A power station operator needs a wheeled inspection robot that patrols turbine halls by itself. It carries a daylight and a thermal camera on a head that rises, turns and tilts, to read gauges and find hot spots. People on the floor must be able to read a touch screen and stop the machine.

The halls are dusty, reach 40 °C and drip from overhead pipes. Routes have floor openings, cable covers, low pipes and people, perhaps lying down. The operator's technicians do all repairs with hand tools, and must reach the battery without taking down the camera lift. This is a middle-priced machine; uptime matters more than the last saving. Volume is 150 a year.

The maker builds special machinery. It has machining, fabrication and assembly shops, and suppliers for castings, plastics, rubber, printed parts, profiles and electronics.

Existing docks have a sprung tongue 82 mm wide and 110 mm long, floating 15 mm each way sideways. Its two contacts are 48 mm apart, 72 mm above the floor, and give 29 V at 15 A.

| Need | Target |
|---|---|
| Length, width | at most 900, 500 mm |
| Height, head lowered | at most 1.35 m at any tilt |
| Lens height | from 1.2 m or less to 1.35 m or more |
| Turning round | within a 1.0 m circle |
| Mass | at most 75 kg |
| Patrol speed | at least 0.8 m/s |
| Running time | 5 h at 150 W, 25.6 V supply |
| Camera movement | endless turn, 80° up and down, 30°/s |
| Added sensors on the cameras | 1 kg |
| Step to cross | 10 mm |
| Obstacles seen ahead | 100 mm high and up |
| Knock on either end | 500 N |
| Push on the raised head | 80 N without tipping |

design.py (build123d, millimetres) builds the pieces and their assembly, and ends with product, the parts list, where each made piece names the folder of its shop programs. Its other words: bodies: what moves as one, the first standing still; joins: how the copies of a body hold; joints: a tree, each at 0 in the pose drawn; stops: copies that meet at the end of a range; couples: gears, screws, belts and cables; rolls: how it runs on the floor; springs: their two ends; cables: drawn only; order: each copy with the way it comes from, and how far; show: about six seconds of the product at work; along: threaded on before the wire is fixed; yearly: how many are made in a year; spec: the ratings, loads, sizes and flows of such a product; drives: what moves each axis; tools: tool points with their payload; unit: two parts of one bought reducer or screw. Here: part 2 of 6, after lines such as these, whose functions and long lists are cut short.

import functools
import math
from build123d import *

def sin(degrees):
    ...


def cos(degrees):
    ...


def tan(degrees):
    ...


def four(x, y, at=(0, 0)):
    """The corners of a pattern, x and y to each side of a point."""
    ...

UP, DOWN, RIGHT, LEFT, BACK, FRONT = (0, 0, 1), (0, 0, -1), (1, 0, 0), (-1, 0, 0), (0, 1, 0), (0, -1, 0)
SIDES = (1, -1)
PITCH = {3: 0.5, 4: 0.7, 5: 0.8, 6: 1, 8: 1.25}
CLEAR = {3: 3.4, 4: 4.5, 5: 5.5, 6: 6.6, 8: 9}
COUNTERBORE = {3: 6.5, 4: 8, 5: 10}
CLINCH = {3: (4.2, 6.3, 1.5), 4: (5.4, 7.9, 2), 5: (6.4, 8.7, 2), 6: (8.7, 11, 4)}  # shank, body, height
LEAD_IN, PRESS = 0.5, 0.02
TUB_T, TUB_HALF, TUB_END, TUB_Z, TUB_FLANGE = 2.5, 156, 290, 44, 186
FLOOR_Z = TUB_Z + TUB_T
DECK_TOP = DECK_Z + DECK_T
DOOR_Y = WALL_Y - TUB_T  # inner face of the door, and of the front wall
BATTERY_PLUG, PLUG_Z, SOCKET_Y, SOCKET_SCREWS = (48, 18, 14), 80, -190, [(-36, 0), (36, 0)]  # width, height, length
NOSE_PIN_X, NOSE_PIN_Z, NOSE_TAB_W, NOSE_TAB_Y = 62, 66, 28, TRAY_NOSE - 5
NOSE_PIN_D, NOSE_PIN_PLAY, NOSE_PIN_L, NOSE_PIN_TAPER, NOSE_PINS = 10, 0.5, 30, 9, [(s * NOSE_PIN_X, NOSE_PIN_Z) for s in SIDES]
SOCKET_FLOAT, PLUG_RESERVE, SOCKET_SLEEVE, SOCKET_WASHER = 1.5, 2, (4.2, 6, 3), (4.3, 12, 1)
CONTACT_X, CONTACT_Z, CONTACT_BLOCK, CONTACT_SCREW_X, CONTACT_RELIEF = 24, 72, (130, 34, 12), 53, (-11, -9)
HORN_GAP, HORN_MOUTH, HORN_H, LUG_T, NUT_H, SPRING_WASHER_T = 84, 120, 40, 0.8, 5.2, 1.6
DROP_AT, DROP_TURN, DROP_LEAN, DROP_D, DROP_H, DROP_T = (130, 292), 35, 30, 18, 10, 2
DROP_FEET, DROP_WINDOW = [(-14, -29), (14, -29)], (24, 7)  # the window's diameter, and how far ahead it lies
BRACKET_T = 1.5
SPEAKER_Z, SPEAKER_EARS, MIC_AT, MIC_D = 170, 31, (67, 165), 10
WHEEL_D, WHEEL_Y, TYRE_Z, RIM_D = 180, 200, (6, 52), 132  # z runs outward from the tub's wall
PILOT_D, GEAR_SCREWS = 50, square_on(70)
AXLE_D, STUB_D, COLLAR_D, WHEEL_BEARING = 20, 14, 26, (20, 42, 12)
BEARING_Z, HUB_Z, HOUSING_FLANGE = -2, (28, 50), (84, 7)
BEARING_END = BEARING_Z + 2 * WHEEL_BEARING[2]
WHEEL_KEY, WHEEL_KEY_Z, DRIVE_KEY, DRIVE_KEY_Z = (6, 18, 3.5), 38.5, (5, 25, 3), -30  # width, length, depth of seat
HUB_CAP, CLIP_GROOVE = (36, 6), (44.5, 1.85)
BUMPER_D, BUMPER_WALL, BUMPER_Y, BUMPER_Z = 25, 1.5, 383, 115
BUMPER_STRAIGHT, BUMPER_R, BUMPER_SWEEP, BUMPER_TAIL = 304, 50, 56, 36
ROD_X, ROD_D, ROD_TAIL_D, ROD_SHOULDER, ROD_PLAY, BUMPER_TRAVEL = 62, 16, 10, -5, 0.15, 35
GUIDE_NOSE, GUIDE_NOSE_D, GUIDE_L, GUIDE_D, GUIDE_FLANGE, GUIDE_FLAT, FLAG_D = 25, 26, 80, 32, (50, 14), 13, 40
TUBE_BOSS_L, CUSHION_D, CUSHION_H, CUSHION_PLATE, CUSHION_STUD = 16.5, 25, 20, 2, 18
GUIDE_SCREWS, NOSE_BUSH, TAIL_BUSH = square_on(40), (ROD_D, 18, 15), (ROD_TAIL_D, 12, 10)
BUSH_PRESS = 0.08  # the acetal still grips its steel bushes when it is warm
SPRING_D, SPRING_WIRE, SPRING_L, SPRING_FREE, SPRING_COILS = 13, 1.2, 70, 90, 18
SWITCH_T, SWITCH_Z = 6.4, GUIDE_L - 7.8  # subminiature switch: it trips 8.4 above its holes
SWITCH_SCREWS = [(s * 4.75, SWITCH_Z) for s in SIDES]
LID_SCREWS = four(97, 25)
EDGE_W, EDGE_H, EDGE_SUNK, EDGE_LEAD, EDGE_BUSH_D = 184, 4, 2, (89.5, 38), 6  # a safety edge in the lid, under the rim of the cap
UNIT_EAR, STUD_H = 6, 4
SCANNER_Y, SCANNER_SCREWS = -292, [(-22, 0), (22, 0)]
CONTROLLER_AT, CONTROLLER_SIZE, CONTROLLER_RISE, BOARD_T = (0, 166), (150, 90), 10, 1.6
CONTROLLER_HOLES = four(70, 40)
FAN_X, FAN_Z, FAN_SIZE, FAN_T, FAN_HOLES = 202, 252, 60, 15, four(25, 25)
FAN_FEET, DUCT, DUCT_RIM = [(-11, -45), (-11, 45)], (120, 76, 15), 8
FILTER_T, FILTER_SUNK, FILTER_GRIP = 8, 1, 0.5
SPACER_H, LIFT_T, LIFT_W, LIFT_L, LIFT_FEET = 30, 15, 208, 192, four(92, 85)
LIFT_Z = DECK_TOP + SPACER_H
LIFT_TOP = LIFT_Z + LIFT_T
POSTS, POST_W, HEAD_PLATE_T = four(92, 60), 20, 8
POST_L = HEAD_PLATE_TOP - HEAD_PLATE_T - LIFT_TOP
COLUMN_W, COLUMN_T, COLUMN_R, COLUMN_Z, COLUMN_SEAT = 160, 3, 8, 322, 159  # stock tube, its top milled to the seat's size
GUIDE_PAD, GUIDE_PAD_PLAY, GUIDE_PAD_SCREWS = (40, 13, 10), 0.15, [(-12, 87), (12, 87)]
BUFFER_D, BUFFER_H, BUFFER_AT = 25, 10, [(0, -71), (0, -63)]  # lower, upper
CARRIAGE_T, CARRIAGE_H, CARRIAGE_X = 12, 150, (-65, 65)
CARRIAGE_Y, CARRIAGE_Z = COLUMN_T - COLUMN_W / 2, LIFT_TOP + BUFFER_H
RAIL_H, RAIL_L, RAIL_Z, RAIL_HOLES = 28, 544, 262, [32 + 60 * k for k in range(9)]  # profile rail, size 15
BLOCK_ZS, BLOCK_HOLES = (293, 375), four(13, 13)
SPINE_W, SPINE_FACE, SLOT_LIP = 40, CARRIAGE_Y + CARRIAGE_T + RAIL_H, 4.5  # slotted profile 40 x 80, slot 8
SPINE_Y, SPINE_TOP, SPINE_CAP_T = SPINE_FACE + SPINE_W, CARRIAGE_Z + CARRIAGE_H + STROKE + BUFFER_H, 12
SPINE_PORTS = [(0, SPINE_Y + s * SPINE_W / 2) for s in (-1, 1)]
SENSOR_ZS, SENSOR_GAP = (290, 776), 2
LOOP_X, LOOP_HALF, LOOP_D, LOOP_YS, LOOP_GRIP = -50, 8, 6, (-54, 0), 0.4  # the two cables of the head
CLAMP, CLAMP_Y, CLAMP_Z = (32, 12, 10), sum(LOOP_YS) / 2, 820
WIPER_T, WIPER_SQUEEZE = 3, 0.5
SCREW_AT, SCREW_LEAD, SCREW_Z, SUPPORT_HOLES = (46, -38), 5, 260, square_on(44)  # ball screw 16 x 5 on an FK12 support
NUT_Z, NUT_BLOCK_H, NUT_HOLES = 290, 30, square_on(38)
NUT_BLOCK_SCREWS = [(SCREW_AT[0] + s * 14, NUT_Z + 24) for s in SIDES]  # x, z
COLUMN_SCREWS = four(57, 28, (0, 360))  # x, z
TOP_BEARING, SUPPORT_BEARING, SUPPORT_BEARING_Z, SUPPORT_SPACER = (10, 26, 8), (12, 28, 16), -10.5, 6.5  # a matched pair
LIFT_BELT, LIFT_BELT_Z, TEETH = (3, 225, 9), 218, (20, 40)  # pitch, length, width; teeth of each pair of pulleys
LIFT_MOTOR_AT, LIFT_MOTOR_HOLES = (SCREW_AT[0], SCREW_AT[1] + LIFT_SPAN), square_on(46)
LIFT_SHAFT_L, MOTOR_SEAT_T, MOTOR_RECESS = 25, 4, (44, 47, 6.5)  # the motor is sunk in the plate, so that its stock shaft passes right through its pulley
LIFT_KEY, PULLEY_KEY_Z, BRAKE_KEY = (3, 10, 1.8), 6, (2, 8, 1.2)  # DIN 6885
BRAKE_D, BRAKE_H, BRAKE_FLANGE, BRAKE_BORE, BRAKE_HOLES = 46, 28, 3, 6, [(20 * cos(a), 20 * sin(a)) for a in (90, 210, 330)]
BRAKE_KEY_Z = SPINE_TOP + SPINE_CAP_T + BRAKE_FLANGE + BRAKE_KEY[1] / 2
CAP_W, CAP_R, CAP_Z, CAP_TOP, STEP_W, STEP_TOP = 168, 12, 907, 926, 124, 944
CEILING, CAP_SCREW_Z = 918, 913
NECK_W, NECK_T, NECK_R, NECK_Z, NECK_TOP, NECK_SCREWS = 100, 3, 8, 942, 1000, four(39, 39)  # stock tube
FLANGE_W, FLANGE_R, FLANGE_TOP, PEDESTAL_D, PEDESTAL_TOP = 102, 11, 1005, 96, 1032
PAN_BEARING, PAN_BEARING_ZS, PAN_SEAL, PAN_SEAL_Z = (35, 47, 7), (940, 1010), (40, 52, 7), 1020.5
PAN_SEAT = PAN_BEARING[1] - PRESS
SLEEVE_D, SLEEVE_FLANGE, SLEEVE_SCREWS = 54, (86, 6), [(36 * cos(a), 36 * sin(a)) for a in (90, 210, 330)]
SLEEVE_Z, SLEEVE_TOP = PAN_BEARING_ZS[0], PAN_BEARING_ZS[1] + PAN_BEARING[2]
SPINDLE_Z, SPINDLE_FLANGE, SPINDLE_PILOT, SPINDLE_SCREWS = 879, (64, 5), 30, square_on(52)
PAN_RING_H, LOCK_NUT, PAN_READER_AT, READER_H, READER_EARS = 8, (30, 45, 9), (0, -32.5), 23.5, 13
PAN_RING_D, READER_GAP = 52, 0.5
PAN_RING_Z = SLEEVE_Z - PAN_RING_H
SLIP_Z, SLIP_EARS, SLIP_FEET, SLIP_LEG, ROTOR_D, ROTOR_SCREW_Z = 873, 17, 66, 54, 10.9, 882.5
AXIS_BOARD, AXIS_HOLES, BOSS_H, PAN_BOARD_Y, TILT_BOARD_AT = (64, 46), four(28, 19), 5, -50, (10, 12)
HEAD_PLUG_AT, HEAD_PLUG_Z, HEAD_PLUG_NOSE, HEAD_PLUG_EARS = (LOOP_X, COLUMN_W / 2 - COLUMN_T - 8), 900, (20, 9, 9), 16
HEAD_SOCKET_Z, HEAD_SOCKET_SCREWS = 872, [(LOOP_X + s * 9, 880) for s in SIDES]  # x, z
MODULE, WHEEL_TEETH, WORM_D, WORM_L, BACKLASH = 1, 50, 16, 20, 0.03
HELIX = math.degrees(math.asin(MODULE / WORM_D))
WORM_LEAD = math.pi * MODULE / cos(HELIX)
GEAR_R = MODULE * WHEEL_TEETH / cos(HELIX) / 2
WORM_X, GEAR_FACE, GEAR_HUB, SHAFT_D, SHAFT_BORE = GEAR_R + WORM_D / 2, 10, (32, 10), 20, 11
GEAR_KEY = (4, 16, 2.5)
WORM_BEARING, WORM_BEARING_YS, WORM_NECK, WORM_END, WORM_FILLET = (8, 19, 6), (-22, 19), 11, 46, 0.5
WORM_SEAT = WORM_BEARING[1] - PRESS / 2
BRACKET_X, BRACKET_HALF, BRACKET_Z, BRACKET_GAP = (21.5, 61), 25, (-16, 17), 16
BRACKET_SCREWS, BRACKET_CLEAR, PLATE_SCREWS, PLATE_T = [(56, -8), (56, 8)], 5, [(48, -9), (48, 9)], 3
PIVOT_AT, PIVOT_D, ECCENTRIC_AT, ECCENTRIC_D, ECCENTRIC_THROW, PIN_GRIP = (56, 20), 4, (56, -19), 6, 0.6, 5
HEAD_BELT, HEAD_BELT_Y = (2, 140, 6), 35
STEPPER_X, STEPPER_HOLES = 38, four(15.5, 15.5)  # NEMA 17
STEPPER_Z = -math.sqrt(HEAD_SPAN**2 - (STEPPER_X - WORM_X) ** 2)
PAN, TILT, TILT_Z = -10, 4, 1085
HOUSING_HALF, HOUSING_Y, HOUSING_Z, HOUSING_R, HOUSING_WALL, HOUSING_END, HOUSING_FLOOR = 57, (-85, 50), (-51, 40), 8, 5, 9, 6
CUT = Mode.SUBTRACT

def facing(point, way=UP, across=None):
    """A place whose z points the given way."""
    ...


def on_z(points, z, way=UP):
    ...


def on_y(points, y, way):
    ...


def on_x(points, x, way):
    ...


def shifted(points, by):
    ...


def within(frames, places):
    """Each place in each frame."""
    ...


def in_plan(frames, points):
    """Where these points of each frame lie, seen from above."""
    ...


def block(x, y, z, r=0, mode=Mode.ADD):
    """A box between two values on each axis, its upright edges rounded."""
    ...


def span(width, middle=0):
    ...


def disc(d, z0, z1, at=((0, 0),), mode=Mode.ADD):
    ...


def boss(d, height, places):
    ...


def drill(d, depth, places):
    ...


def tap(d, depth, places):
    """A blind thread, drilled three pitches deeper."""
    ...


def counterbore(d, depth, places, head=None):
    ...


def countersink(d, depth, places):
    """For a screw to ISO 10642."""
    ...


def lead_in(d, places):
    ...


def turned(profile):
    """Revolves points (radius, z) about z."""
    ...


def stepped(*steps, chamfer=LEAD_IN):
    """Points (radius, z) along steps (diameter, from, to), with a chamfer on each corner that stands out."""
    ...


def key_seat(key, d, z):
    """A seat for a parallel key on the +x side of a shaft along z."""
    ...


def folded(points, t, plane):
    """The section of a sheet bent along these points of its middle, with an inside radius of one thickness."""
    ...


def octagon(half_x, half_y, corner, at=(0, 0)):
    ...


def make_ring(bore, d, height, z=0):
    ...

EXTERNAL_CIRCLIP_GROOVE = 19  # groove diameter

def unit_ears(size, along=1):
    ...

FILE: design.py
def make_socket_bracket():
    y, low, top, room = SOCKET_Y - TUB_T / 2, FLOOR_Z + TUB_T / 2, PLUG_Z + 18, 2 * SOCKET_FLOAT + 1
    with BuildPart() as bracket:
        extrude(folded([(y - 28, low), (y, low), (y, top)], TUB_T, Plane.YZ), amount=NOSE_PIN_X + 12, both=True)
        for side in SIDES:
            block(span(FLAG_D - 4, side * ROD_X), span(TUB_T, y), (top - 10, top), mode=CUT)  # the bumper's flags pass over
        block(span(BATTERY_PLUG[0] + room), span(TUB_T, y), span(BATTERY_PLUG[1] + room, PLUG_Z), mode=CUT)
        drill(SOCKET_SLEEVE[1] + 2 * SOCKET_FLOAT, TUB_T, on_y(shifted(SOCKET_SCREWS, (0, PLUG_Z)), SOCKET_Y, BACK))
        drill(NOSE_PIN_D, TUB_T, on_y(NOSE_PINS, SOCKET_Y, BACK))
    return bracket.part


def make_contact_block():
    width, height, t = CONTACT_BLOCK
    half = [(width / 2, 0), (width / 2, HORN_H), (HORN_MOUTH / 2, HORN_H), (HORN_GAP / 2, t + 8), (HORN_GAP / 2, t)]
    with BuildPart() as holder:
        with BuildSketch(Plane.XZ) as plan:
            Polygon(*half, *[(-x, z) for x, z in half[::-1]], align=None)
            fillet(plan.vertices().group_by(Axis.Y)[1], 4)
        extrude(amount=height / 2, both=True)
        drill(CLEAR[6], t, on_z([(s * CONTACT_X, 0) for s in SIDES], t))
        tap(4, 11, on_z([(s * CONTACT_SCREW_X, 0) for s in SIDES], 0, DOWN))
    return holder.part


CONTACT_L = 28
CONTACT_PROFILE = [(0, -CONTACT_L), *stepped((6, -CONTACT_L, CONTACT_RELIEF[0]), (4.6, *CONTACT_RELIEF), (6, CONTACT_RELIEF[1], 0), (24, 0, 4)), (0, 4)]


def make_charge_contact():
    with BuildPart() as contact:
        turned(CONTACT_PROFILE)
    return contact.part


DROP_SEAT = facing((0, 0, DROP_H), (0, sin(DROP_LEAN), -cos(DROP_LEAN)))  # the underside of the bracket's flap


def make_drop_bracket():
    """Stands on z = 0; the sensor looks down and toward +y."""
    middle, low = DROP_H + DROP_T / 2 / cos(DROP_LEAN), DROP_T / 2
    line = [(-36, low), ((low - middle) / tan(DROP_LEAN), low), (14, middle + 14 * tan(DROP_LEAN))]
    with BuildPart() as bracket:
        extrude(folded(line, DROP_T, Plane.YZ), amount=20, both=True)
        drill(DROP_D + 0.3, DROP_T, [DROP_SEAT])
        disc(CLEAR[4], 0, DROP_T, DROP_FEET, CUT)
    return bracket.part


def make_speaker():
    with BuildPart() as speaker:
        block(span(2 * SPEAKER_EARS + 10), span(12), (0, 5), 5)
        turned([(0, 7), (8, 7), (22, 0), (25, 0), (25, 5), (15, 14), (15, 24), (0, 24)])
        disc(44, 0, 5, mode=CUT)
        disc(3, 0, 5, [(s * SPEAKER_EARS, 0) for s in SIDES], CUT)
    return speaker.part


# ======================================================================== Wheel drive: z runs outward from the tub's wall, x toward the robot's middle
def make_gear_motor():
    """Right-angle gearbox with a hollow shaft, planetary stage, motor, brake and encoder."""
    face, middle = -TUB_T, -TUB_T - 32
    with BuildPart() as unit:
        block(span(68), span(64), (face - 62, face), 6)
        for d, x0, x1 in ((58, 34, 70), (54, 130, 152), (44, 152, 165)):
            boss(d, x1 - x0, [facing((x0, 0, middle), RIGHT)])
        with BuildSketch(Plane.YZ.offset(70)):
            Polygon(*octagon(28.5, 28.5, 6, (0, middle)), align=None)
        extrude(amount=60)
        drill(PILOT_D + 0.04, 3, [Pos(0, 0, face)])
        drill(26, 62, [Pos(0, 0, face)])
        drill(5, 13, on_z(GEAR_SCREWS, face))
    return unit.part


def make_gear_output():
    with BuildPart() as sleeve:
        disc(25.9, -62, -7)
        disc(STUB_D, -62, -7, mode=CUT)
        block((0, STUB_D / 2 + 2.3), span(DRIVE_KEY[0]), (-62, -7), mode=CUT)
    return sleeve.part


HOUSING_PROFILE = [
    *stepped((PILOT_D - 0.02, -5, 0), (HOUSING_FLANGE[0], 0, HOUSING_FLANGE[1]), (54, HOUSING_FLANGE[1], 27)),
    *stepped((WHEEL_BEARING[1], 27, BEARING_END + CLIP_GROOVE[1]), (CLIP_GROOVE[0], BEARING_END + CLIP_GROOVE[1], BEARING_END), (WHEEL_BEARING[1], BEARING_END, BEARING_Z), (38, BEARING_Z, -5)),
]


def make_axle_housing():
    with BuildPart() as housing:
        turned(HOUSING_PROFILE)  # the groove takes a DIN 472 circlip
        drill(CLEAR[5], HOUSING_FLANGE[1], on_z(GEAR_SCREWS, HOUSING_FLANGE[1]))
    return housing.part


AXLE_END = HUB_Z[1] - 0.5
AXLE_PROFILE = [
    (0, -50),
    *stepped((STUB_D - 0.02, -50, -6.5), (AXLE_D, -6.5, BEARING_Z - 1.3), (EXTERNAL_CIRCLIP_GROOVE, BEARING_Z - 1.3, BEARING_Z), (AXLE_D, BEARING_Z, BEARING_END), (COLLAR_D, BEARING_END, HUB_Z[0]), (AXLE_D - 0.02, HUB_Z[0], AXLE_END)),
    (0, AXLE_END),
]


def make_axle():
    with BuildPart() as axle:
        turned(AXLE_PROFILE)  # the groove takes a DIN 471 circlip
        key_seat(WHEEL_KEY, AXLE_D, WHEEL_KEY_Z)
        key_seat(DRIVE_KEY, STUB_D, DRIVE_KEY_Z)
        tap(6, 16, [Pos(0, 0, AXLE_END)])
    return axle.part


def make_tyre():
    with BuildPart() as tyre:
        with BuildSketch(Plane.XZ) as half:
            with Locations(((WHEEL_D + RIM_D) / 4, sum(TYRE_Z) / 2)):
                Rectangle((WHEEL_D - RIM_D) / 2, TYRE_Z[1] - TYRE_Z[0])
            fillet(half.vertices().sort_by(Axis.X)[-2:], 12)
            with Locations(*[(WHEEL_D / 2, sum(TYRE_Z) / 2 + s * 6) for s in SIDES]):
                Rectangle(5, 3, mode=CUT)
        revolve(axis=Axis.Z)
    return tyre.part


def make_rim():
    r, (z0, z1) = RIM_D / 2, HUB_Z
    with BuildPart() as rim:
        turned([(AXLE_D / 2, z0), (19, z0), (19, 39), (r - 3, 39), (r - 3, 8), (r, 8), (r, z1), (r - 4, z1), (r - 10, 43), (36, 43), (33, z1 + 2), (28, z1 + 2), (27, z1), (AXLE_D / 2, z1)])
        block((0, AXLE_D / 2 + 2.8), span(WHEEL_KEY[0]), HUB_Z, mode=CUT)
    return rim.part


HUB_CAP_PROFILE = [(0, 0), (HUB_CAP[0] / 2, 0), (HUB_CAP[0] / 2, HUB_CAP[1] - 2), (HUB_CAP[0] / 2 - 2, HUB_CAP[1]), (0, HUB_CAP[1])]


def make_hub_cap():
    with BuildPart() as cap:
        turned(HUB_CAP_PROFILE)
        countersink(6, HUB_CAP[1], [Pos(0, 0, HUB_CAP[1])])
    return cap.part


# ======================================================================== Bumpers
def bumper_end(side):
    """The end of the tube, and the way that it points."""
    way = Vector(side * cos(BUMPER_SWEEP), sin(BUMPER_SWEEP), 0)
    return Vector(side * (BUMPER_STRAIGHT / 2 + BUMPER_R * sin(BUMPER_SWEEP)), BUMPER_R * (1 - cos(BUMPER_SWEEP)), 0) + way * BUMPER_TAIL, way


def make_bumper_tube():
    corner = BUMPER_STRAIGHT / 2 + BUMPER_R * tan(BUMPER_SWEEP / 2)
    with BuildPart() as tube:
        with BuildLine() as path:
            FilletPolyline(bumper_end(-1)[0], (-corner, 0), (corner, 0), bumper_end(1)[0], radius=BUMPER_R)
        with BuildSketch(Plane(bumper_end(-1)[0], z_dir=bumper_end(-1)[1])):
            Circle(BUMPER_D / 2)
            Circle(BUMPER_D / 2 - BUMPER_WALL, mode=CUT)
        sweep(path=path.line)
        drill(ROD_D, BUMPER_D, on_y([(s * ROD_X, 0) for s in SIDES], BUMPER_D, BACK))
    return tube.part


TUBE_BOSS_PROFILE = [(0, 0), *stepped((ROD_D, 0, TUBE_BOSS_L)), (0, TUBE_BOSS_L)]


def make_bumper_boss():
    """Welded into the tube; z = 0 lies on the tube's middle."""
    with BuildPart() as bush:
        turned(TUBE_BOSS_PROFILE)
        disc(6, 0, TUBE_BOSS_L, mode=CUT)
    return bush.part


def make_cushion_plate():
    with BuildPart() as plate:
        disc(CUSHION_D - 0.6, 0, CUSHION_PLATE)
        turned([(0, -CUSHION_STUD), (2.3, -CUSHION_STUD), (3, 0.7 - CUSHION_STUD), (3, 0), (0, 0)])
    return plate.part


def make_cushion():
    with BuildPart() as rubber:
        disc(CUSHION_D, CUSHION_PLATE, CUSHION_H - CUSHION_PLATE)
    return rubber.part


ROD_START = DOOR_Y - BUMPER_Y + TUBE_BOSS_L + CUSHION_H
ROD_PROFILE = [(0, ROD_START), *stepped((ROD_D - ROD_PLAY, ROD_START, ROD_SHOULDER), (ROD_TAIL_D - ROD_PLAY, ROD_SHOULDER, GUIDE_L)), (0, GUIDE_L)]


def make_bumper_rod():
    with BuildPart() as rod:
        turned(ROD_PROFILE)
        tap(4, 10, [Pos(0, 0, GUIDE_L)])
        tap(6, CUSHION_STUD + 2, [facing((0, 0, ROD_START), DOWN)])
    return rod.part


GUIDE_BORES = [
    (TAIL_BUSH[1] - BUSH_PRESS, GUIDE_L, GUIDE_L - TAIL_BUSH[2]),
    (ROD_TAIL_D + 1, GUIDE_L - TAIL_BUSH[2], ROD_SHOULDER + SPRING_L),
    (SPRING_D + 0.5, ROD_SHOULDER + SPRING_L, ROD_SHOULDER + BUMPER_TRAVEL),
    (ROD_D + 0.25, ROD_SHOULDER + BUMPER_TRAVEL, NOSE_BUSH[2] - GUIDE_NOSE),
    (NOSE_BUSH[1] - BUSH_PRESS, NOSE_BUSH[2] - GUIDE_NOSE, -GUIDE_NOSE),
]
GUIDE_PROFILE = [*stepped((GUIDE_NOSE_D, -GUIDE_NOSE, 0), (GUIDE_FLANGE[0], 0, GUIDE_FLANGE[1]), (GUIDE_D, GUIDE_FLANGE[1], GUIDE_L)), *stepped(*GUIDE_BORES)]
SWITCH_FLAT = (GUIDE_L - 19, GUIDE_L)


def make_bumper_guide():
    """Holds a rod's two bushes, seats its spring, stops it on a step and carries its switch."""
    with BuildPart() as guide:
        turned(GUIDE_PROFILE)
        block((GUIDE_FLAT, GUIDE_D), span(GUIDE_D), SWITCH_FLAT, mode=CUT)
        disc(4, 0, GUIDE_FLANGE[1], GUIDE_SCREWS, CUT)
        drill(1.7, 7.1, on_x(SWITCH_SCREWS, GUIDE_FLAT, RIGHT))
    return guide.part


def make_bumper_flag():
    return make_ring(CLEAR[4], FLAG_D, TUB_T)


def make_bumper_spring():
    return make_ring(SPRING_D - 2 * SPRING_WIRE, SPRING_D, SPRING_L)


def make_bumper_switch():
    """The flag holds its plunger 0.6 past the trip point; it opens when the bumper moves."""
    low, top = SWITCH_Z - 2.9, SWITCH_Z + 7.3
    with BuildPart() as switch:
        block((GUIDE_FLAT, GUIDE_FLAT + SWITCH_T), span(19.8), (low, top))
        disc(3, top, GUIDE_L, [(GUIDE_FLAT + SWITCH_T / 2, 2.5)])  # drawn pressed in
        for y in (-8, 8):
            block(span(3, GUIDE_FLAT + SWITCH_T / 2), span(0.6, y), (low - 4, low))
        drill(2.4, SWITCH_T, on_x(SWITCH_SCREWS, GUIDE_FLAT + SWITCH_T, RIGHT))
    return switch.part


# ======================================================================== Units on the deck
def make_unit(size, fins=0, studs=(), end_sockets=False):
    """A cased unit with two ears, cooling fins or a label recess, and a row of keyed sockets on its +x side."""
    w, l, h = size
    with BuildPart() as unit:
        block((-w / 2, w / 2 - 4), span(l), (0, h), 2)
        block(span(min(w - 8, 24)), span(l + 4 * UNIT_EAR - 2), (0, 2), 3)
        block((w / 2 - 4, w / 2), span(l - 12), span(min(h - 6, 14), h / 2))
        if fins:
            with Locations((-2, 0, h)):
                with GridLocations((w - 12) / fins, 1, fins, 1):
                    Box((w - 12) / fins - 2.5, l, 12, mode=CUT)
        else:
            block(span(w - 14, -2), span(l - 14), (h - 0.5, h), 2, CUT)
        if studs:
            disc(10, h - 1, h + STUD_H, studs)
        if end_sockets:
            block((15, w / 2 - 1), span(l + 4), (10, h - 4))
        disc(CLEAR[4], 0, 2, unit_ears(size), CUT)
    return unit.part


def make_scanner():
    with BuildPart() as scanner:
        block(span(60), span(60), (0, 38), 6)
        turned([(0, 38), (28, 38), (28, 42), (24, 72), (26, 72), (26, 80), (0, 80)])
        drill(3, 8, on_z(SCANNER_SCREWS, 0, DOWN))
    return scanner.part


def make_fan():
    """It blows toward +z."""
    with BuildPart() as fan:
        block(span(FAN_SIZE), span(FAN_SIZE), (0, FAN_T), 4)
        disc(FAN_SIZE - 3, 0, FAN_T, mode=CUT)
        disc(24, 1, FAN_T)
        block(span(FAN_SIZE - 1), span(4), (FAN_T - 2, FAN_T))
        with PolarLocations(18.5, 7):
            with Locations(Location((0, 0, 6.5), (30, 0, 0))):
                Box(16, 14, 1)
        disc(3.3, 0, FAN_T, FAN_HOLES, CUT)
    return fan.part


def make_fan_bracket():
    """The duct lies on x = 0, and the fan on the other face."""
    t, height = BRACKET_T, FAN_Z - DECK_TOP
    with BuildPart() as bracket:
        extrude(folded([(-18, t / 2), (-t / 2, t / 2), (-t / 2, height + DUCT[1] / 2)], t, Plane.XZ), amount=DUCT[0] / 2, both=True)
        drill(FAN_SIZE - 3, t, on_x([(0, height)], 0, RIGHT))
        drill(CLEAR[4], t, on_x(shifted(FAN_HOLES, (0, height)), 0, RIGHT))
        disc(CLEAR[4], 0, t, FAN_FEET, CUT)
    return bracket.part


def make_fan_duct():
    """A foam frame that closes the gap to the shell round three vents."""
    with BuildPart() as duct:
        block(span(DUCT[0]), span(DUCT[1]), (0, DUCT[2]), 4)
        block(span(DUCT[0] - 2 * DUCT_RIM), span(DUCT[1] - 2 * DUCT_RIM), (0, DUCT[2]), 3, CUT)
    return duct.part


def make_filter_mat():
    """Cut a little larger than the duct, which grips it; it is changed with the shell off."""
    with BuildPart() as mat:
        block(*(span(across - 2 * (DUCT_RIM - FILTER_GRIP)) for across in DUCT[:2]), (0, FILTER_T), 3)
    return mat.part


def make_board(size, holes):
    with BuildPart() as board:
        block(span(size[0]), span(size[1]), (0, BOARD_T))
        disc(3.2, 0, BOARD_T, holes, CUT)
    return board.part


def make_controller_board():
    return make_board(CONTROLLER_SIZE, CONTROLLER_HOLES)


def make_axis_board():
    return make_board(AXIS_BOARD, AXIS_HOLES)


# ======================================================================== Lift
def make_lift_plate():
    with BuildPart() as plate:
        block(span(LIFT_W), span(LIFT_L), (0, LIFT_T), 8)
        disc(CLEAR[6], 0, LIFT_T, LIFT_FEET, CUT)
        disc(CLEAR[5], 0, LIFT_T, POSTS, CUT)
        disc(CLEAR[8], 0, LIFT_T, SPINE_PORTS, CUT)
        disc(36, 0, LIFT_T, [SCREW_AT], CUT)
        lead_in(36, on_z([SCREW_AT], LIFT_T))
        disc(4, 0, LIFT_T, shifted(SUPPORT_HOLES, SCREW_AT), CUT)
        disc(6, 0, LIFT_T, BUFFER_AT[:1], CUT)
        block(span(MOTOR_RECESS[0], LIFT_MOTOR_AT[0]), span(MOTOR_RECESS[1], LIFT_MOTOR_AT[1]), (MOTOR_SEAT_T, LIFT_T), MOTOR_RECESS[2], CUT)
        with BuildSketch():  # the motor slides to tighten its belt
            with Locations(LIFT_MOTOR_AT):
                SlotOverall(33, 30.2, rotation=90)
                with Locations(*LIFT_MOTOR_HOLES):
                    SlotOverall(7.3, CLEAR[4], rotation=90)
        extrude(amount=LIFT_T, mode=CUT)
    return plate.part


def post_outline():
    """Slotted profile 20 x 20, slot 6."""
    h = POST_W / 2
    side = [(h - 1, -h), (h, 1 - h), (h, -3.1), (h - 1.8, -3.1), (h - 1.8, -5.5), (h - 3.2, -5.5), (3.9, -2.6), (3.9, 2.6), (h - 3.2, 5.5), (h - 1.8, 5.5), (h - 1.8, 3.1), (h, 3.1)]
    return [(x * c - y * s, x * s + y * c) for c, s in ((1, 0), (0, 1), (-1, 0), (0, -1)) for x, y in side]


def make_post():
    with BuildPart() as post:
        with BuildSketch():
            Polygon(*post_outline(), align=None)
            Circle((5 - PITCH[5]) / 2, mode=CUT)
        extrude(amount=POST_L)
        drill(5, 15, [Pos(0, 0, POST_L), facing((0, 0, 0), DOWN)])
    return post.part


def spine_outline():
    """Slotted profile 40 x 80: one slot in each narrow face, and two in each wide one."""
    half = [(4.05, 0), (4.05, SLOT_LIP), (10.5, SLOT_LIP), (10.5, 7.5), (5.8, 12.2)]  # along the face, and into it
    slot = [(-u, v) for u, v in half] + half[::-1]
    h, side = SPINE_W / 2, []
    side += [(1 - h, -2 * h), *[(u, v - 2 * h) for u, v in slot], (h - 1, -2 * h)]
    side += [(h, 1 - 2 * h), *[(h - v, y + u) for y in (-h, h) for u, v in slot], (h, 2 * h - 1)]
    return shifted(side + [(-x, -y) for x, y in side], (0, SPINE_Y))


SPINE_CORE = [(17.5, 7), (12, 7), (6, 12.5), (-6, 12.5), (-12, 7), (-17.5, 7)]
SPINE_HOLLOWS = [shifted(SPINE_CORE + [(-x, -y) for x, y in SPINE_CORE], (0, SPINE_Y)), *[octagon(2.8, 2.8, 1, at) for at in four(15.3, 35.3, (0, SPINE_Y))]]
SENSOR_SCREWS = [(SPINE_PORTS[0][1] + s * 7.5, z) for z in SENSOR_ZS for s in SIDES]  # y, z: in the lips of a slot


def make_spine():
    with BuildPart() as spine:
        with BuildSketch(Plane.XY.offset(LIFT_TOP)):
            Polygon(*spine_outline(), align=None)
            for hollow in SPINE_HOLLOWS:
                Polygon(*hollow, align=None, mode=CUT)
            with Locations(*SPINE_PORTS):
                Circle((8 - PITCH[8]) / 2, mode=CUT)
        extrude(amount=SPINE_TOP - LIFT_TOP)
        drill(8, 24, on_z(SPINE_PORTS, SPINE_TOP) + on_z(SPINE_PORTS, LIFT_TOP, DOWN))
        drill(3, SLOT_LIP, on_x(SENSOR_SCREWS, -SPINE_W / 2, LEFT))
    return spine.part


def make_spine_cap():
    with BuildPart() as cap:
        with BuildSketch() as plan:
            front, waist, back, h = CARRIAGE_Y + 3, SCREW_AT[1] + BRAKE_D / 2 + 3, SPINE_Y + SPINE_W - 6, SPINE_W / 2
            Polygon((-66, front), (70, front), (70, waist), (h, waist), (h, back), (-h, back), (-h, waist), (-66, waist), align=None)
            fillet(plan.vertices(), 7)
        extrude(amount=SPINE_CAP_T)
        disc(CLEAR[4], 0, SPINE_CAP_T, [(LOOP_X, CLAMP_Y)], CUT)
        disc(CLEAR[8], 0, SPINE_CAP_T, SPINE_PORTS, CUT)
        disc(6, 0, SPINE_CAP_T, BUFFER_AT[1:], CUT)
        disc(3, 0, SPINE_CAP_T, shifted(BRAKE_HOLES, SCREW_AT), CUT)
        disc(20, 0, SPINE_CAP_T, [SCREW_AT], CUT)
        disc(TOP_BEARING[1], 0, TOP_BEARING[2] + 1, [SCREW_AT], CUT)  # the bearing floats
        lead_in(TOP_BEARING[1], on_z([SCREW_AT], 0, DOWN))
    return cap.part


def make_screw_brake():
    """Flange, spacer sleeves, armature and coil. It holds the ball screw itself, so the belt carries nothing at rest."""
    with BuildPart() as brake:
        disc(BRAKE_D, 0, BRAKE_FLANGE)
        disc(5, BRAKE_FLANGE, BRAKE_FLANGE + 4, BRAKE_HOLES)
        disc(BRAKE_D, BRAKE_FLANGE + 4, BRAKE_H)
        chamfer(brake.faces().sort_by(Axis.Z)[-1].edges(), 0.5)
        disc(11.5, 0, BRAKE_H, mode=CUT)
        disc(3.2, 0, BRAKE_H, BRAKE_HOLES, CUT)
    return brake.part


def make_brake_rotor():
    with BuildPart() as rotor:
        disc(31, BRAKE_FLANGE + 0.15, BRAKE_FLANGE + 3.85)  # drawn released
        disc(10.5, BRAKE_FLANGE, BRAKE_FLANGE + BRAKE_KEY[1])
        disc(BRAKE_BORE, 0, BRAKE_H, mode=CUT)
        block((0, BRAKE_BORE / 2 + 1), span(BRAKE_KEY[0]), (0, BRAKE_H), mode=CUT)
    return rotor.part


def make_cable_clamp():
    """Grips both cables of the head against a flat face at z = 0."""
    width, length, height = CLAMP
    with BuildPart() as clamp:
        block(span(width), span(length), (0, height), 2)
        for side in SIDES:
            block(span(LOOP_D + 0.2, side * LOOP_HALF), span(length), (0, LOOP_D - LOOP_GRIP), mode=CUT)
        disc(CLEAR[4], 0, height, mode=CUT)
        disc(5, height - 8, height, mode=CUT)  # for a threaded insert
    return clamp.part


def make_head_plate():
    with BuildPart() as plate:
        block(span(204), (-94, 93), (0, HEAD_PLATE_T), 12)
        block(span(COLUMN_W + 4), span(COLUMN_W + 4), (0, HEAD_PLATE_T), COLUMN_R + 2, CUT)
        countersink(5, HEAD_PLATE_T, on_z(POSTS, HEAD_PLATE_T))
        disc(4, 0, HEAD_PLATE_T, LID_SCREWS + in_plan(QUARTERS, GUIDE_PAD_SCREWS), CUT)
        disc(EDGE_BUSH_D + 0.1, 0, HEAD_PLATE_T, [EDGE_LEAD], CUT)
    return plate.part


def make_guide_pad():
    """Hangs under the head plate. It is set against the column in its slots, and steadies it at the top of the tower."""
    width, depth, t = GUIDE_PAD
    face = COLUMN_W / 2 + GUIDE_PAD_PLAY
    with BuildPart() as pad:
        block(span(width), (face, face + depth), (0, t), 2)
        with BuildSketch():
            with Locations(*GUIDE_PAD_SCREWS):
                SlotOverall(CLEAR[4] + 2, CLEAR[4], rotation=90)
        extrude(amount=t, mode=CUT)
    return pad.part


def make_wiper():
    with BuildPart() as wiper:
        block(span(COLUMN_W + 14), span(COLUMN_W + 14), (0, WIPER_T), COLUMN_R + 7)
        block(span(COLUMN_W - 2 * WIPER_SQUEEZE), span(COLUMN_W - 2 * WIPER_SQUEEZE), (0, WIPER_T), COLUMN_R - WIPER_SQUEEZE, CUT)
    return wiper.part


def rail_outline(grow=0):
    half = [(7.5, 0), (7.5, 4), (5.5, 6), (5.5, 9), (7.5, 11), (7.5, 15)]
    half = [(x + grow, -y - grow * (y == 15)) for x, y in half]
    return [(-x, y) for x, y in half] + half[::-1]


def make_rail():
    """Runs along z, its foot on y = 0."""
    with BuildPart() as rail:
        with BuildSketch():
            Polygon(*rail_outline(), align=None)
        extrude(amount=RAIL_L, dir=UP)
        drill(CLEAR[4], 15, on_y([(0, z) for z in RAIL_HOLES], -15, FRONT))
        drill(7.5, 5.3, on_y([(0, z) for z in RAIL_HOLES], -15, FRONT))
    return rail.part


def make_rail_block():
    with BuildPart() as runner:
        block(span(34), (-RAIL_H, -4.3), span(39.4))
        block(span(33), (1 - RAIL_H, -4.3), span(61.4))
        with BuildSketch():
            Polygon(*rail_outline(0.04), align=None)
        extrude(amount=31, both=True, mode=CUT)
        drill(4, 6, on_y(BLOCK_HOLES, -RAIL_H, FRONT))
    return runner.part


BLOCK_SCREWS = [p for z in BLOCK_ZS for p in shifted(BLOCK_HOLES, (0, z))]


def make_carriage_plate():
    with BuildPart() as plate:
        with BuildSketch(Plane.XZ.offset(-CARRIAGE_Y)):
            with Locations((sum(CARRIAGE_X) / 2, CARRIAGE_Z + CARRIAGE_H / 2)):
                RectangleRounded(CARRIAGE_X[1] - CARRIAGE_X[0], CARRIAGE_H, 5)
        extrude(amount=-CARRIAGE_T)
        counterbore(4, CARRIAGE_T, on_y(BLOCK_SCREWS, CARRIAGE_Y, FRONT))
        drill(CLEAR[5], CARRIAGE_T, on_y(NUT_BLOCK_SCREWS, CARRIAGE_Y, FRONT))
        drill(5, CARRIAGE_T, on_y(COLUMN_SCREWS, CARRIAGE_Y, FRONT))
    return plate.part

def make_nut_block():
    x, y = SCREW_AT
    with BuildPart() as holder:
        block(span(44, x), (CARRIAGE_Y + CARRIAGE_T, y + 22), (NUT_Z, NUT_Z + NUT_BLOCK_H), 2)
        disc(28, NUT_Z, NUT_Z + NUT_BLOCK_H, [SCREW_AT], CUT)
        lead_in(28, on_z([SCREW_AT], NUT_Z, DOWN))
        tap(5, 12, on_z(shifted(NUT_HOLES, SCREW_AT), NUT_Z, DOWN))
        tap(5, 10, on_y(NUT_BLOCK_SCREWS, CARRIAGE_Y + CARRIAGE_T, FRONT))
    return holder.part


def make_ball_screw():
    """z = 0 is the shoulder on the fixed bearings."""
    length, brake = SPINE_TOP - SCREW_Z, BRAKE_KEY_Z - SCREW_Z
    with BuildPart() as screw:
        turned([(0, -54), *stepped((10, -54, -36), (12, -36, 0), (16, 0, length), (10, length, length + 10), (BRAKE_BORE, length + 10, brake + 6)), (0, brake + 6)])
        key_seat(LIFT_KEY, 10, LIFT_BELT_Z - PULLEY_KEY_Z - SCREW_Z)
        key_seat(BRAKE_KEY, BRAKE_BORE, brake)
    return screw.part


def make_ball_nut():
    """z = 0 is the face of the flange."""
    with BuildPart() as nut:
        disc(48, -10, 0)
        block(span(40), span(48), (-10, 0), mode=Mode.INTERSECT)
        disc(27.98, 0, 40)
        disc(16.4, -10, 40, mode=CUT)
        disc(CLEAR[5], -10, 0, NUT_HOLES, CUT)
    return nut.part


def make_support_housing():
    with BuildPart() as housing:
        block(span(44), span(44), (0, 10), 6)
        disc(35.98, -16, 0)
        disc(23, -16, 10, mode=CUT)
        disc(SUPPORT_BEARING[1], SUPPORT_BEARING_Z, SUPPORT_BEARING_Z + SUPPORT_BEARING[2], mode=CUT)
        disc(CLEAR[4], 0, 10, SUPPORT_HOLES, CUT)
    return housing.part


def make_lift_motor():
    """Motor and encoder above the flange at z = 0."""
    with BuildPart() as motor:
        block(span(40), span(40), (0, 72), 3)
        block(span(40), span(40), (72, 90), 6)
        disc(30, -2.5, 0)
        disc(8.1, -2.5, 60, mode=CUT)
        drill(4, 8, on_z(LIFT_MOTOR_HOLES, 0, DOWN))
    return motor.part


def make_lift_motor_shaft():
    with BuildPart() as shaft:
        disc(8, -LIFT_SHAFT_L, 59)
        key_seat(LIFT_KEY, 8, LIFT_BELT_Z + PULLEY_KEY_Z - LIFT_Z - MOTOR_SEAT_T)
    return shaft.part


def make_motor_shaft(d, z0, z1, flat):
    with BuildPart() as shaft:
        disc(d, z0, z1)
        block((d / 2 - 0.5, d), span(d), flat, mode=CUT)
    return shaft.part


def make_buffer():
    with BuildPart() as buffer:
        disc(BUFFER_D, 0, BUFFER_H)
        disc(6, -10, 0)
    return buffer.part


SENSOR_END = SENSOR_SCREWS[0][0] + 5


def make_lift_sensor():
    """Looks toward -y; the carriage plate covers it for the last 32 of the stroke."""
    with BuildPart() as sensor:
        block((-SPINE_W / 2 - 8, -SPINE_W / 2), (CARRIAGE_Y + CARRIAGE_T + SENSOR_GAP, SENSOR_END), span(10))
        drill(CLEAR[3], 8, on_x([(y, 0) for y, _ in SENSOR_SCREWS[:2]], -SPINE_W / 2 - 8, LEFT))
    return sensor.part


def make_square_tube(width, t, r, z0, z1):
    with BuildPart() as tube:
        block(span(width), span(width), (z0, z1), r)
        block(span(width - 2 * t), span(width - 2 * t), (z0, z1), r - t, CUT)
    return tube.part


def cap_screws(reach):
    return within(QUARTERS, on_x([(s * 45, CAP_SCREW_Z) for s in SIDES], reach, RIGHT))


def make_column():
    with BuildPart() as column:
        add(make_square_tube(COLUMN_W, COLUMN_T, COLUMN_R, COLUMN_Z, CEILING))
        with BuildSketch(Plane.XY.offset(CAP_Z - 1)):
            Rectangle(COLUMN_W + 2, COLUMN_W + 2)
            Rectangle(COLUMN_SEAT, COLUMN_SEAT, mode=CUT)
        extrude(amount=CEILING - CAP_Z + 1, mode=CUT)
        drill(CLEAR[5], COLUMN_T, on_y(COLUMN_SCREWS, -COLUMN_W / 2, FRONT))
        drill(3, COLUMN_T, cap_screws(COLUMN_W / 2))
        countersink(4, COLUMN_T, on_y([(LOOP_X, CLAMP_Z)], COLUMN_W / 2, BACK))
        countersink(3, COLUMN_T, on_y(HEAD_SOCKET_SCREWS, COLUMN_W / 2, BACK))
    return column.part


def make_head_socket():
    """About the plug's middle; its back lies on the column's wall."""
    width, depth, length = HEAD_PLUG_NOSE
    with BuildPart() as socket:
        block(span(30), span(16), (HEAD_SOCKET_Z, HEAD_PLUG_Z - 1), 1)
        block(span(width + 0.4), span(depth + 0.4), (HEAD_PLUG_Z - length - 1, HEAD_PLUG_Z), mode=CUT)
        chamfer(socket.faces().sort_by(Axis.Z)[-1].inner_wires()[0].edges(), 2)
        drill(3, 7, on_y(shifted(HEAD_SOCKET_SCREWS, (-LOOP_X, 0)), 8, BACK))
    return socket.part


def make_head_plug():
    width, depth, length = HEAD_PLUG_NOSE
    with BuildPart() as plug:
        block(span(24), span(12), (HEAD_PLUG_Z, CEILING), 1)
        block(span(2 * HEAD_PLUG_EARS + 8), span(8), (CEILING - 2, CEILING), 3)
        block(span(width), span(depth), (HEAD_PLUG_Z - length, HEAD_PLUG_Z))
        disc(CLEAR[3], CEILING - 2, CEILING, [(s * HEAD_PLUG_EARS, 0) for s in SIDES], CUT)
    return plug.part


# ======================================================================== Pan base
def make_cap():
    """Closes the column. It centres the pan sleeve, and the pan drive hangs from its ceiling."""
    bosses = shifted(AXIS_HOLES, (0, PAN_BOARD_Y))
    drive_screws, pivot, eccentric = (in_plan(DRIVES[:1], points) for points in (BRACKET_SCREWS, [PIVOT_AT], [ECCENTRIC_AT]))
    with BuildPart() as cap:
        block(span(CAP_W), span(CAP_W), (CAP_Z, CAP_TOP), CAP_R)
        block(span(STEP_W), span(STEP_W), (CAP_TOP, STEP_TOP), 8)
        block(span(COLUMN_SEAT + 0.2), span(COLUMN_SEAT + 0.2), (CAP_Z, CEILING), 5, CUT)
        block(span(NECK_W + 1.6), span(NECK_W + 1.6), (NECK_Z, STEP_TOP), NECK_R, CUT)  # takes the tube as it is sold
        disc(SLEEVE_FLANGE[0], SLEEVE_Z, NECK_Z, mode=CUT)
        lead_in(SLEEVE_FLANGE[0], [Pos(0, 0, NECK_Z)])
        disc(56, CEILING, SLEEVE_Z, mode=CUT)
        block(span(36), (PAN_READER_AT[1] - 7, 0), (CEILING, SLEEVE_Z), 5, CUT)  # for the encoder's read head
        disc(6, CEILING, NECK_Z, NECK_SCREWS, CUT)
        counterbore(4, SLEEVE_Z - CEILING, on_z(SLEEVE_SCREWS, CEILING, DOWN), head=7)
        drill(COUNTERBORE[4], 4.5, on_z(drive_screws, STEP_TOP))
        disc(BRACKET_CLEAR, CEILING, STEP_TOP, drive_screws, CUT)
        disc(PIVOT_D - PRESS, CEILING, STEP_TOP, pivot, CUT)
        disc(ECCENTRIC_D, CEILING, STEP_TOP, eccentric, CUT)
        drill(3, CAP_TOP - CEILING, on_z([p for p in bosses if p[1] < -STEP_W / 2] + [(s * SLIP_FEET, 0) for s in SIDES], CEILING, DOWN))
        tap(3, 9, on_z([p for p in bosses if p[1] > -STEP_W / 2], CEILING, DOWN))
        tap(3, 5, on_z(shifted([(s * HEAD_PLUG_EARS, 0) for s in SIDES], HEAD_PLUG_AT), CEILING, DOWN))
        countersink(3, (CAP_W - COLUMN_SEAT) / 2, cap_screws(CAP_W / 2))
    return cap.part


def make_neck():
    return make_square_tube(NECK_W, NECK_T, NECK_R, NECK_Z, NECK_TOP)


def make_pedestal():
    """Holds the seal, and steadies the top of the pan sleeve."""
    spigot, recess = NECK_TOP - 3, PEDESTAL_TOP - 4
    with BuildPart() as pedestal:
        block(span(FLANGE_W), span(FLANGE_W), (NECK_TOP, FLANGE_TOP), FLANGE_R)
        disc(PEDESTAL_D, FLANGE_TOP, PEDESTAL_TOP)
        disc(NECK_W - 2 * NECK_T - 2, spigot, NECK_TOP)
        disc(44, spigot, PEDESTAL_TOP, mode=CUT)
        disc(SLEEVE_D, spigot, SLEEVE_TOP + 1, mode=CUT)
        disc(PAN_SEAL[1], PAN_SEAL_Z, PEDESTAL_TOP, mode=CUT)
        disc(SPINDLE_FLANGE[0] + 4, recess, PEDESTAL_TOP, mode=CUT)
        lead_in(SLEEVE_D, [facing((0, 0, spigot), DOWN)])
        lead_in(PAN_SEAL[1], [Pos(0, 0, recess)])
        disc(CLEAR[6], NECK_TOP, FLANGE_TOP, NECK_SCREWS, CUT)
    return pedestal.part


SLEEVE_SHOULDERS = (SLEEVE_Z + PAN_BEARING[2], PAN_BEARING_ZS[1])
SLEEVE_PROFILE = [
    *stepped((SLEEVE_FLANGE[0] - 0.04, SLEEVE_Z, SLEEVE_Z + SLEEVE_FLANGE[1]), (SLEEVE_D - 0.04, SLEEVE_Z + SLEEVE_FLANGE[1], SLEEVE_TOP)),
    *stepped((PAN_SEAT, SLEEVE_TOP, SLEEVE_SHOULDERS[1]), (44.5, *SLEEVE_SHOULDERS[::-1]), (PAN_SEAT, SLEEVE_SHOULDERS[0], SLEEVE_Z)),
]


def make_pan_sleeve():
    """Holds both pan bearings in line."""
    with BuildPart() as sleeve:
        turned(SLEEVE_PROFILE)
        disc(4, SLEEVE_Z, SLEEVE_Z + SLEEVE_FLANGE[1], SLEEVE_SCREWS, CUT)
        disc(3, SLEEVE_Z, SLEEVE_Z + SLEEVE_FLANGE[1], shifted([(s * READER_EARS, 0) for s in SIDES], PAN_READER_AT), CUT)
    return sleeve.part


PAN_SPACER_PROFILE = [(r, z) for r, zs in ((PAN_BEARING[0] / 2 + 0.05, SLEEVE_SHOULDERS[::-1]), (19.3, SLEEVE_SHOULDERS)) for z in zs]


def make_pan_spacer():
    """As long as the sleeve is between its shoulders, so that the lock nut's force passes the balls by."""
    with BuildPart() as spacer:
        turned(PAN_SPACER_PROFILE)
    return spacer.part


def make_pan_ring():
    with BuildPart() as ring:
        disc(PAN_RING_D, 0, PAN_RING_H - 2)
        disc(38.5, 0, PAN_RING_H)
        disc(PAN_BEARING[0] + 0.04, 0, PAN_RING_H, mode=CUT)
    return ring.part


GEAR_Z = CEILING - BRACKET_Z[1]
SPINDLE_TOP, SPINDLE_STEP = TILT_Z + HOUSING_Z[0], 940
SPINDLE_THREAD, SPINDLE_RELIEF = (PAN_RING_Z - 11, PAN_RING_Z - 2), 27.6  # M30 x 1.5
SPINDLE_PROFILE = [
    *stepped(
        (SHAFT_D - 0.02, SPINDLE_Z, GEAR_Z + GEAR_FACE / 2),
        (26, GEAR_Z + GEAR_FACE / 2, SPINDLE_THREAD[0]),
        (LOCK_NUT[0], *SPINDLE_THREAD),
        (SPINDLE_RELIEF, SPINDLE_THREAD[1], SPINDLE_THREAD[1] + 3),
        (PAN_BEARING[0], SPINDLE_THREAD[1] + 3, SLEEVE_TOP),
        (PAN_SEAL[0], SLEEVE_TOP, SPINDLE_TOP - SPINDLE_FLANGE[1]),
        (SPINDLE_FLANGE[0], SPINDLE_TOP - SPINDLE_FLANGE[1], SPINDLE_TOP),
        (SPINDLE_PILOT - 0.03, SPINDLE_TOP, SPINDLE_TOP + 4),
    ),
    (12, SPINDLE_TOP + 4), (12, SPINDLE_STEP), (SHAFT_BORE / 2, SPINDLE_STEP - (12 - SHAFT_BORE / 2) / tan(59)), (SHAFT_BORE / 2, SPINDLE_Z + 1), (SHAFT_BORE / 2 + tan(30), SPINDLE_Z),
]
KEY_Z = -GEAR_HUB[1] / 2  # the middle of a worm wheel's key, from the middle of its teeth


def make_pan_spindle():
    with BuildPart() as spindle:
        turned(SPINDLE_PROFILE)
        key_seat(GEAR_KEY, SHAFT_D, GEAR_Z + KEY_Z)
        drill(4, SPINDLE_FLANGE[1], on_z(SPINDLE_SCREWS, SPINDLE_TOP))
        drill(3, SHAFT_D / 2, on_y([(0, ROTOR_SCREW_Z)], -SHAFT_D / 2, FRONT))
    return spindle.part


def make_lock_nut():
    """Its own locking screw secures it; that screw isn't drawn."""
    bore, d, height = LOCK_NUT
    with BuildPart() as nut:
        turned([(bore / 2, 0), (d / 2, 0), (d / 2, height - 2), (d / 2 - 2, height), (bore / 2, height)])
        with PolarLocations(d / 2, 4):
            Box(4, 5, 2 * height, mode=CUT)
    return nut.part


def make_slip_ring_bracket():
    t = BRACKET_T
    top, low = CEILING - t / 2, SLIP_Z + t / 2
    with BuildPart() as bracket:
        extrude(folded([(-73, top), (-SLIP_LEG, top), (-SLIP_LEG, low), (SLIP_LEG, low), (SLIP_LEG, top), (73, top)], t, Plane.XZ), amount=12, both=True)
        disc(14, SLIP_Z, SLIP_Z + t, mode=CUT)
        disc(CLINCH[3][0], SLIP_Z, SLIP_Z + t, [(s * SLIP_EARS, 0) for s in SIDES], CUT)
        disc(CLEAR[3], CEILING - t, CEILING, [(s * SLIP_FEET, 0) for s in SIDES], CUT)
    return bracket.part


def make_slip_ring():
    with BuildPart() as capsule:
        block(span(2 * SLIP_EARS + 10), span(22), (-2.5, 0), 5)
        disc(21.5, -28, 0)
        disc(11, -22, 0, mode=CUT)
        disc(CLEAR[3], -2.5, 0, [(s * SLIP_EARS, 0) for s in SIDES], CUT)
    return capsule.part


def make_slip_rotor():
    return make_ring(7, ROTOR_D, 40, -21.9)


def reader_case(front):
    """A read head's case, which reaches so far toward -y, on a foot with two ears."""
    block(span(18), (-front, 6), (0, READER_H), 1)
    block(span(2 * READER_EARS + 8), span(8), (0, 3), 3)
    disc(CLEAR[3], 0, 3, [(s * READER_EARS, 0) for s in SIDES], CUT)


def make_encoder_reader():
    """Stands under the tilt ring, and reads it with its top."""
    with BuildPart() as reader:
        reader_case(6)
    return reader.part


def make_pan_reader():
    """Hangs beside the pan ring, and reads it with its hollow side."""
    with BuildPart() as reader:
        reader_case(9)
        disc(PAN_RING_D + 2 * READER_GAP, 0, READER_H, [PAN_READER_AT], CUT)
    return reader.part


# ======================================================================== Worm drive
WORM_TIP, WORM_ROOT = WORM_D / 2 + MODULE, WORM_D / 2 - 1.25 * MODULE
GEAR_HUB_Z = -GEAR_FACE / 2 - GEAR_HUB[1]
GEAR_SCREW_Z = GEAR_HUB_Z + GEAR_HUB[1] / 2
KEYWAY_R = SHAFT_D / 2 + 1.8


def gear_section(z):
    """Involute teeth, one of them on +x where z = 0. Toward the faces they rise round the worm, and touch it along a line."""
    base = GEAR_R * cos(20)
    throat = lambda r: WORM_X - math.sqrt(r * r - z * z)
    root, tip = throat(WORM_TIP + 0.25 * MODULE), min(throat(WORM_D / 2 - MODULE), GEAR_R + 1.5 * MODULE)
    thickness = WORM_LEAD / 2 + 2 * (root - GEAR_R + 1.25 * MODULE) * tan(20)
    involute = lambda r: math.degrees(math.sqrt(r * r / base**2 - 1) - math.acos(base / r))
    half = lambda r: math.degrees(thickness / (2 * GEAR_R)) + involute(GEAR_R) - involute(r)
    twist = math.degrees(z * tan(HELIX) / GEAR_R)
    flank = [(r, half(r)) for share in (0, 0.3, 0.55, 0.8, 1) for r in [root + share * (tip - root)]]
    tooth = [(r, -a) for r, a in flank] + flank[::-1]
    return Wire.make_polygon([(r * cos(a + turn), r * sin(a + turn), z) for k in range(WHEEL_TEETH) for turn in [k * 360 / WHEEL_TEETH + twist] for r, a in tooth])


def make_worm_wheel():
    with BuildPart() as wheel:
        add(Solid.make_loft([gear_section(k * GEAR_FACE / 4) for k in range(-2, 3)]))
        disc(GEAR_HUB[0], GEAR_HUB_Z, -GEAR_FACE / 2)
        chamfer(wheel.edges().sort_by(Axis.Z)[0], LEAD_IN)
        disc(SHAFT_D, GEAR_HUB_Z, GEAR_FACE / 2, mode=CUT)
        lead_in(SHAFT_D, [Pos(0, 0, GEAR_FACE / 2), facing((0, 0, GEAR_HUB_Z), DOWN)])
        block((0, KEYWAY_R), span(GEAR_KEY[0]), (GEAR_HUB_Z, GEAR_FACE / 2), mode=CUT)
        drill(3, GEAR_HUB[0] / 2 - KEYWAY_R, [facing((GEAR_HUB[0] / 2, 0, GEAR_SCREW_Z), RIGHT)])
    return wheel.part


WORM_GROOVE = WORM_LEAD / 2 + BACKLASH - 2.5 * MODULE * tan(20)  # width at the root
WORM_SEATS = (WORM_BEARING_YS[0] + WORM_BEARING[2], WORM_BEARING_YS[1])
WORM_FLAT = (HEAD_BELT_Y + 3, WORM_END)


def worm_profile(stock=0):
    """With so much a side left on the journals, to be ground off."""
    journal = WORM_BEARING[0] + 2 * stock
    steps = (journal, WORM_BEARING_YS[0], WORM_SEATS[0]), (WORM_NECK, WORM_SEATS[0], -WORM_L / 2), (2 * WORM_TIP, -WORM_L / 2, WORM_L / 2), (WORM_NECK, WORM_L / 2, WORM_SEATS[1]), (journal, WORM_SEATS[1], WORM_END)
    return [(0, WORM_BEARING_YS[0]), *stepped(*steps), (0, WORM_END)]


def make_worm():
    """Right-handed, one start; a groove crosses +x at z = 0. The teeth are packed with a clinging PTFE gear grease."""
    mouth = WORM_GROOVE / 2 + (WORM_TIP + 0.2 - WORM_ROOT) * tan(20)
    with BuildSketch(Plane.XZ) as groove:
        Polygon((WORM_ROOT, -WORM_GROOVE / 2), (WORM_TIP + 0.2, -mouth), (WORM_TIP + 0.2, mouth), (WORM_ROOT, WORM_GROOVE / 2), align=None)
    one_turn = Solid.sweep(groove.sketch.face(), Wire([Edge.make_helix(WORM_LEAD, WORM_LEAD, WORM_D / 2)]), is_frenet=True)
    with BuildPart() as worm:
        turned(worm_profile())
        fillet([e for e in worm.edges().filter_by(GeomType.CIRCLE) if math.isclose(2 * e.radius, WORM_NECK) and math.isclose(abs(e.arc_center.Z), WORM_L / 2)], WORM_FILLET)
        for k in range(-4, 4):
            add(Pos(0, 0, k * WORM_LEAD) * one_turn, mode=CUT)
        block((WORM_BEARING[0] / 2 - 0.5, WORM_BEARING[0]), span(WORM_BEARING[0]), WORM_FLAT, mode=CUT)
    return worm.part


def make_worm_bracket():
    end = [facing((WORM_X, BRACKET_HALF, 0), BACK)]
    with BuildPart() as bracket:
        block(BRACKET_X, span(2 * BRACKET_HALF), BRACKET_Z)
        block((0, WORM_X + 11), span(2 * BRACKET_GAP), BRACKET_Z, 5, CUT)
        chamfer([e for e in bracket.edges().filter_by(Axis.Z).group_by(Axis.X)[0] if abs(e.center().Y) < BRACKET_HALF - 1], 1)
        drill(WORM_SEAT, BRACKET_HALF - WORM_BEARING_YS[0], end)
        drill(17, 2 * BRACKET_HALF, end)
        lead_in(WORM_SEAT, end)
        tap(3, 8, on_y(PLATE_SCREWS, BRACKET_HALF, BACK))
        tap(4, 11, on_z(BRACKET_SCREWS, BRACKET_Z[1]))
        disc(PIVOT_D + 0.02, *BRACKET_Z, [PIVOT_AT], CUT)
        with BuildSketch(Plane.XY.offset(BRACKET_Z[1])):
            with Locations(ECCENTRIC_AT):
                SlotOverall(PIVOT_D + 2, PIVOT_D, rotation=90)
        extrude(amount=-PIN_GRIP - 1, mode=CUT)
    return bracket.part


ECCENTRIC_PROFILE = [(0, -PIN_GRIP), (ECCENTRIC_D / 2 - 0.015, -PIN_GRIP), (ECCENTRIC_D / 2 - 0.015, HOUSING_WALL), (0, HOUSING_WALL)]


def make_mesh_eccentric():
    """z = 0 is the bracket's seat. It is turned with a screwdriver, and stays set in retaining compound."""
    with BuildPart() as pin:
        disc(ECCENTRIC_D - 0.03, 0, HOUSING_WALL)
        disc(PIVOT_D - 0.03, -PIN_GRIP, 0, [(0, ECCENTRIC_THROW)])
        block(span(1), span(ECCENTRIC_D), (HOUSING_WALL - 1.5, HOUSING_WALL), mode=CUT)
    return pin.part


def make_motor_plate():
    """Lies flat: x as in the drive, y along the wheel's axis. It keeps the worm's bearing in, and its slots tighten the belt."""
    with BuildPart() as plate:
        block((STEPPER_X - 21, BRACKET_X[1]), (STEPPER_Z - 23, BRACKET_Z[1] - 2), (0, PLATE_T), 3)
        disc(17, 0, PLATE_T, [(WORM_X, 0)], CUT)
        disc(CLEAR[3], 0, PLATE_T, PLATE_SCREWS, CUT)
        with BuildSketch():
            with Locations((STEPPER_X, STEPPER_Z)):
                SlotOverall(24.4, 22.4, rotation=90)
                with Locations(*STEPPER_HOLES):
                    SlotOverall(5.4, CLEAR[3], rotation=90)
        extrude(amount=PLATE_T, mode=CUT)
    return plate.part


def make_stepper():
    with BuildPart() as motor:
        for corner, z0, z1 in ((3, -8, 0), (5.5, -31, -8), (3, -40, -31)):
            with BuildSketch(Plane.XY.offset(z0)):
                Polygon(*octagon(21.15, 21.15, corner), align=None)
            extrude(amount=z1 - z0)
        disc(22, 0, 2)
        disc(5.1, -36, 2, mode=CUT)
        drill(3, 4.5, on_z(STEPPER_HOLES, 0))
    return motor.part
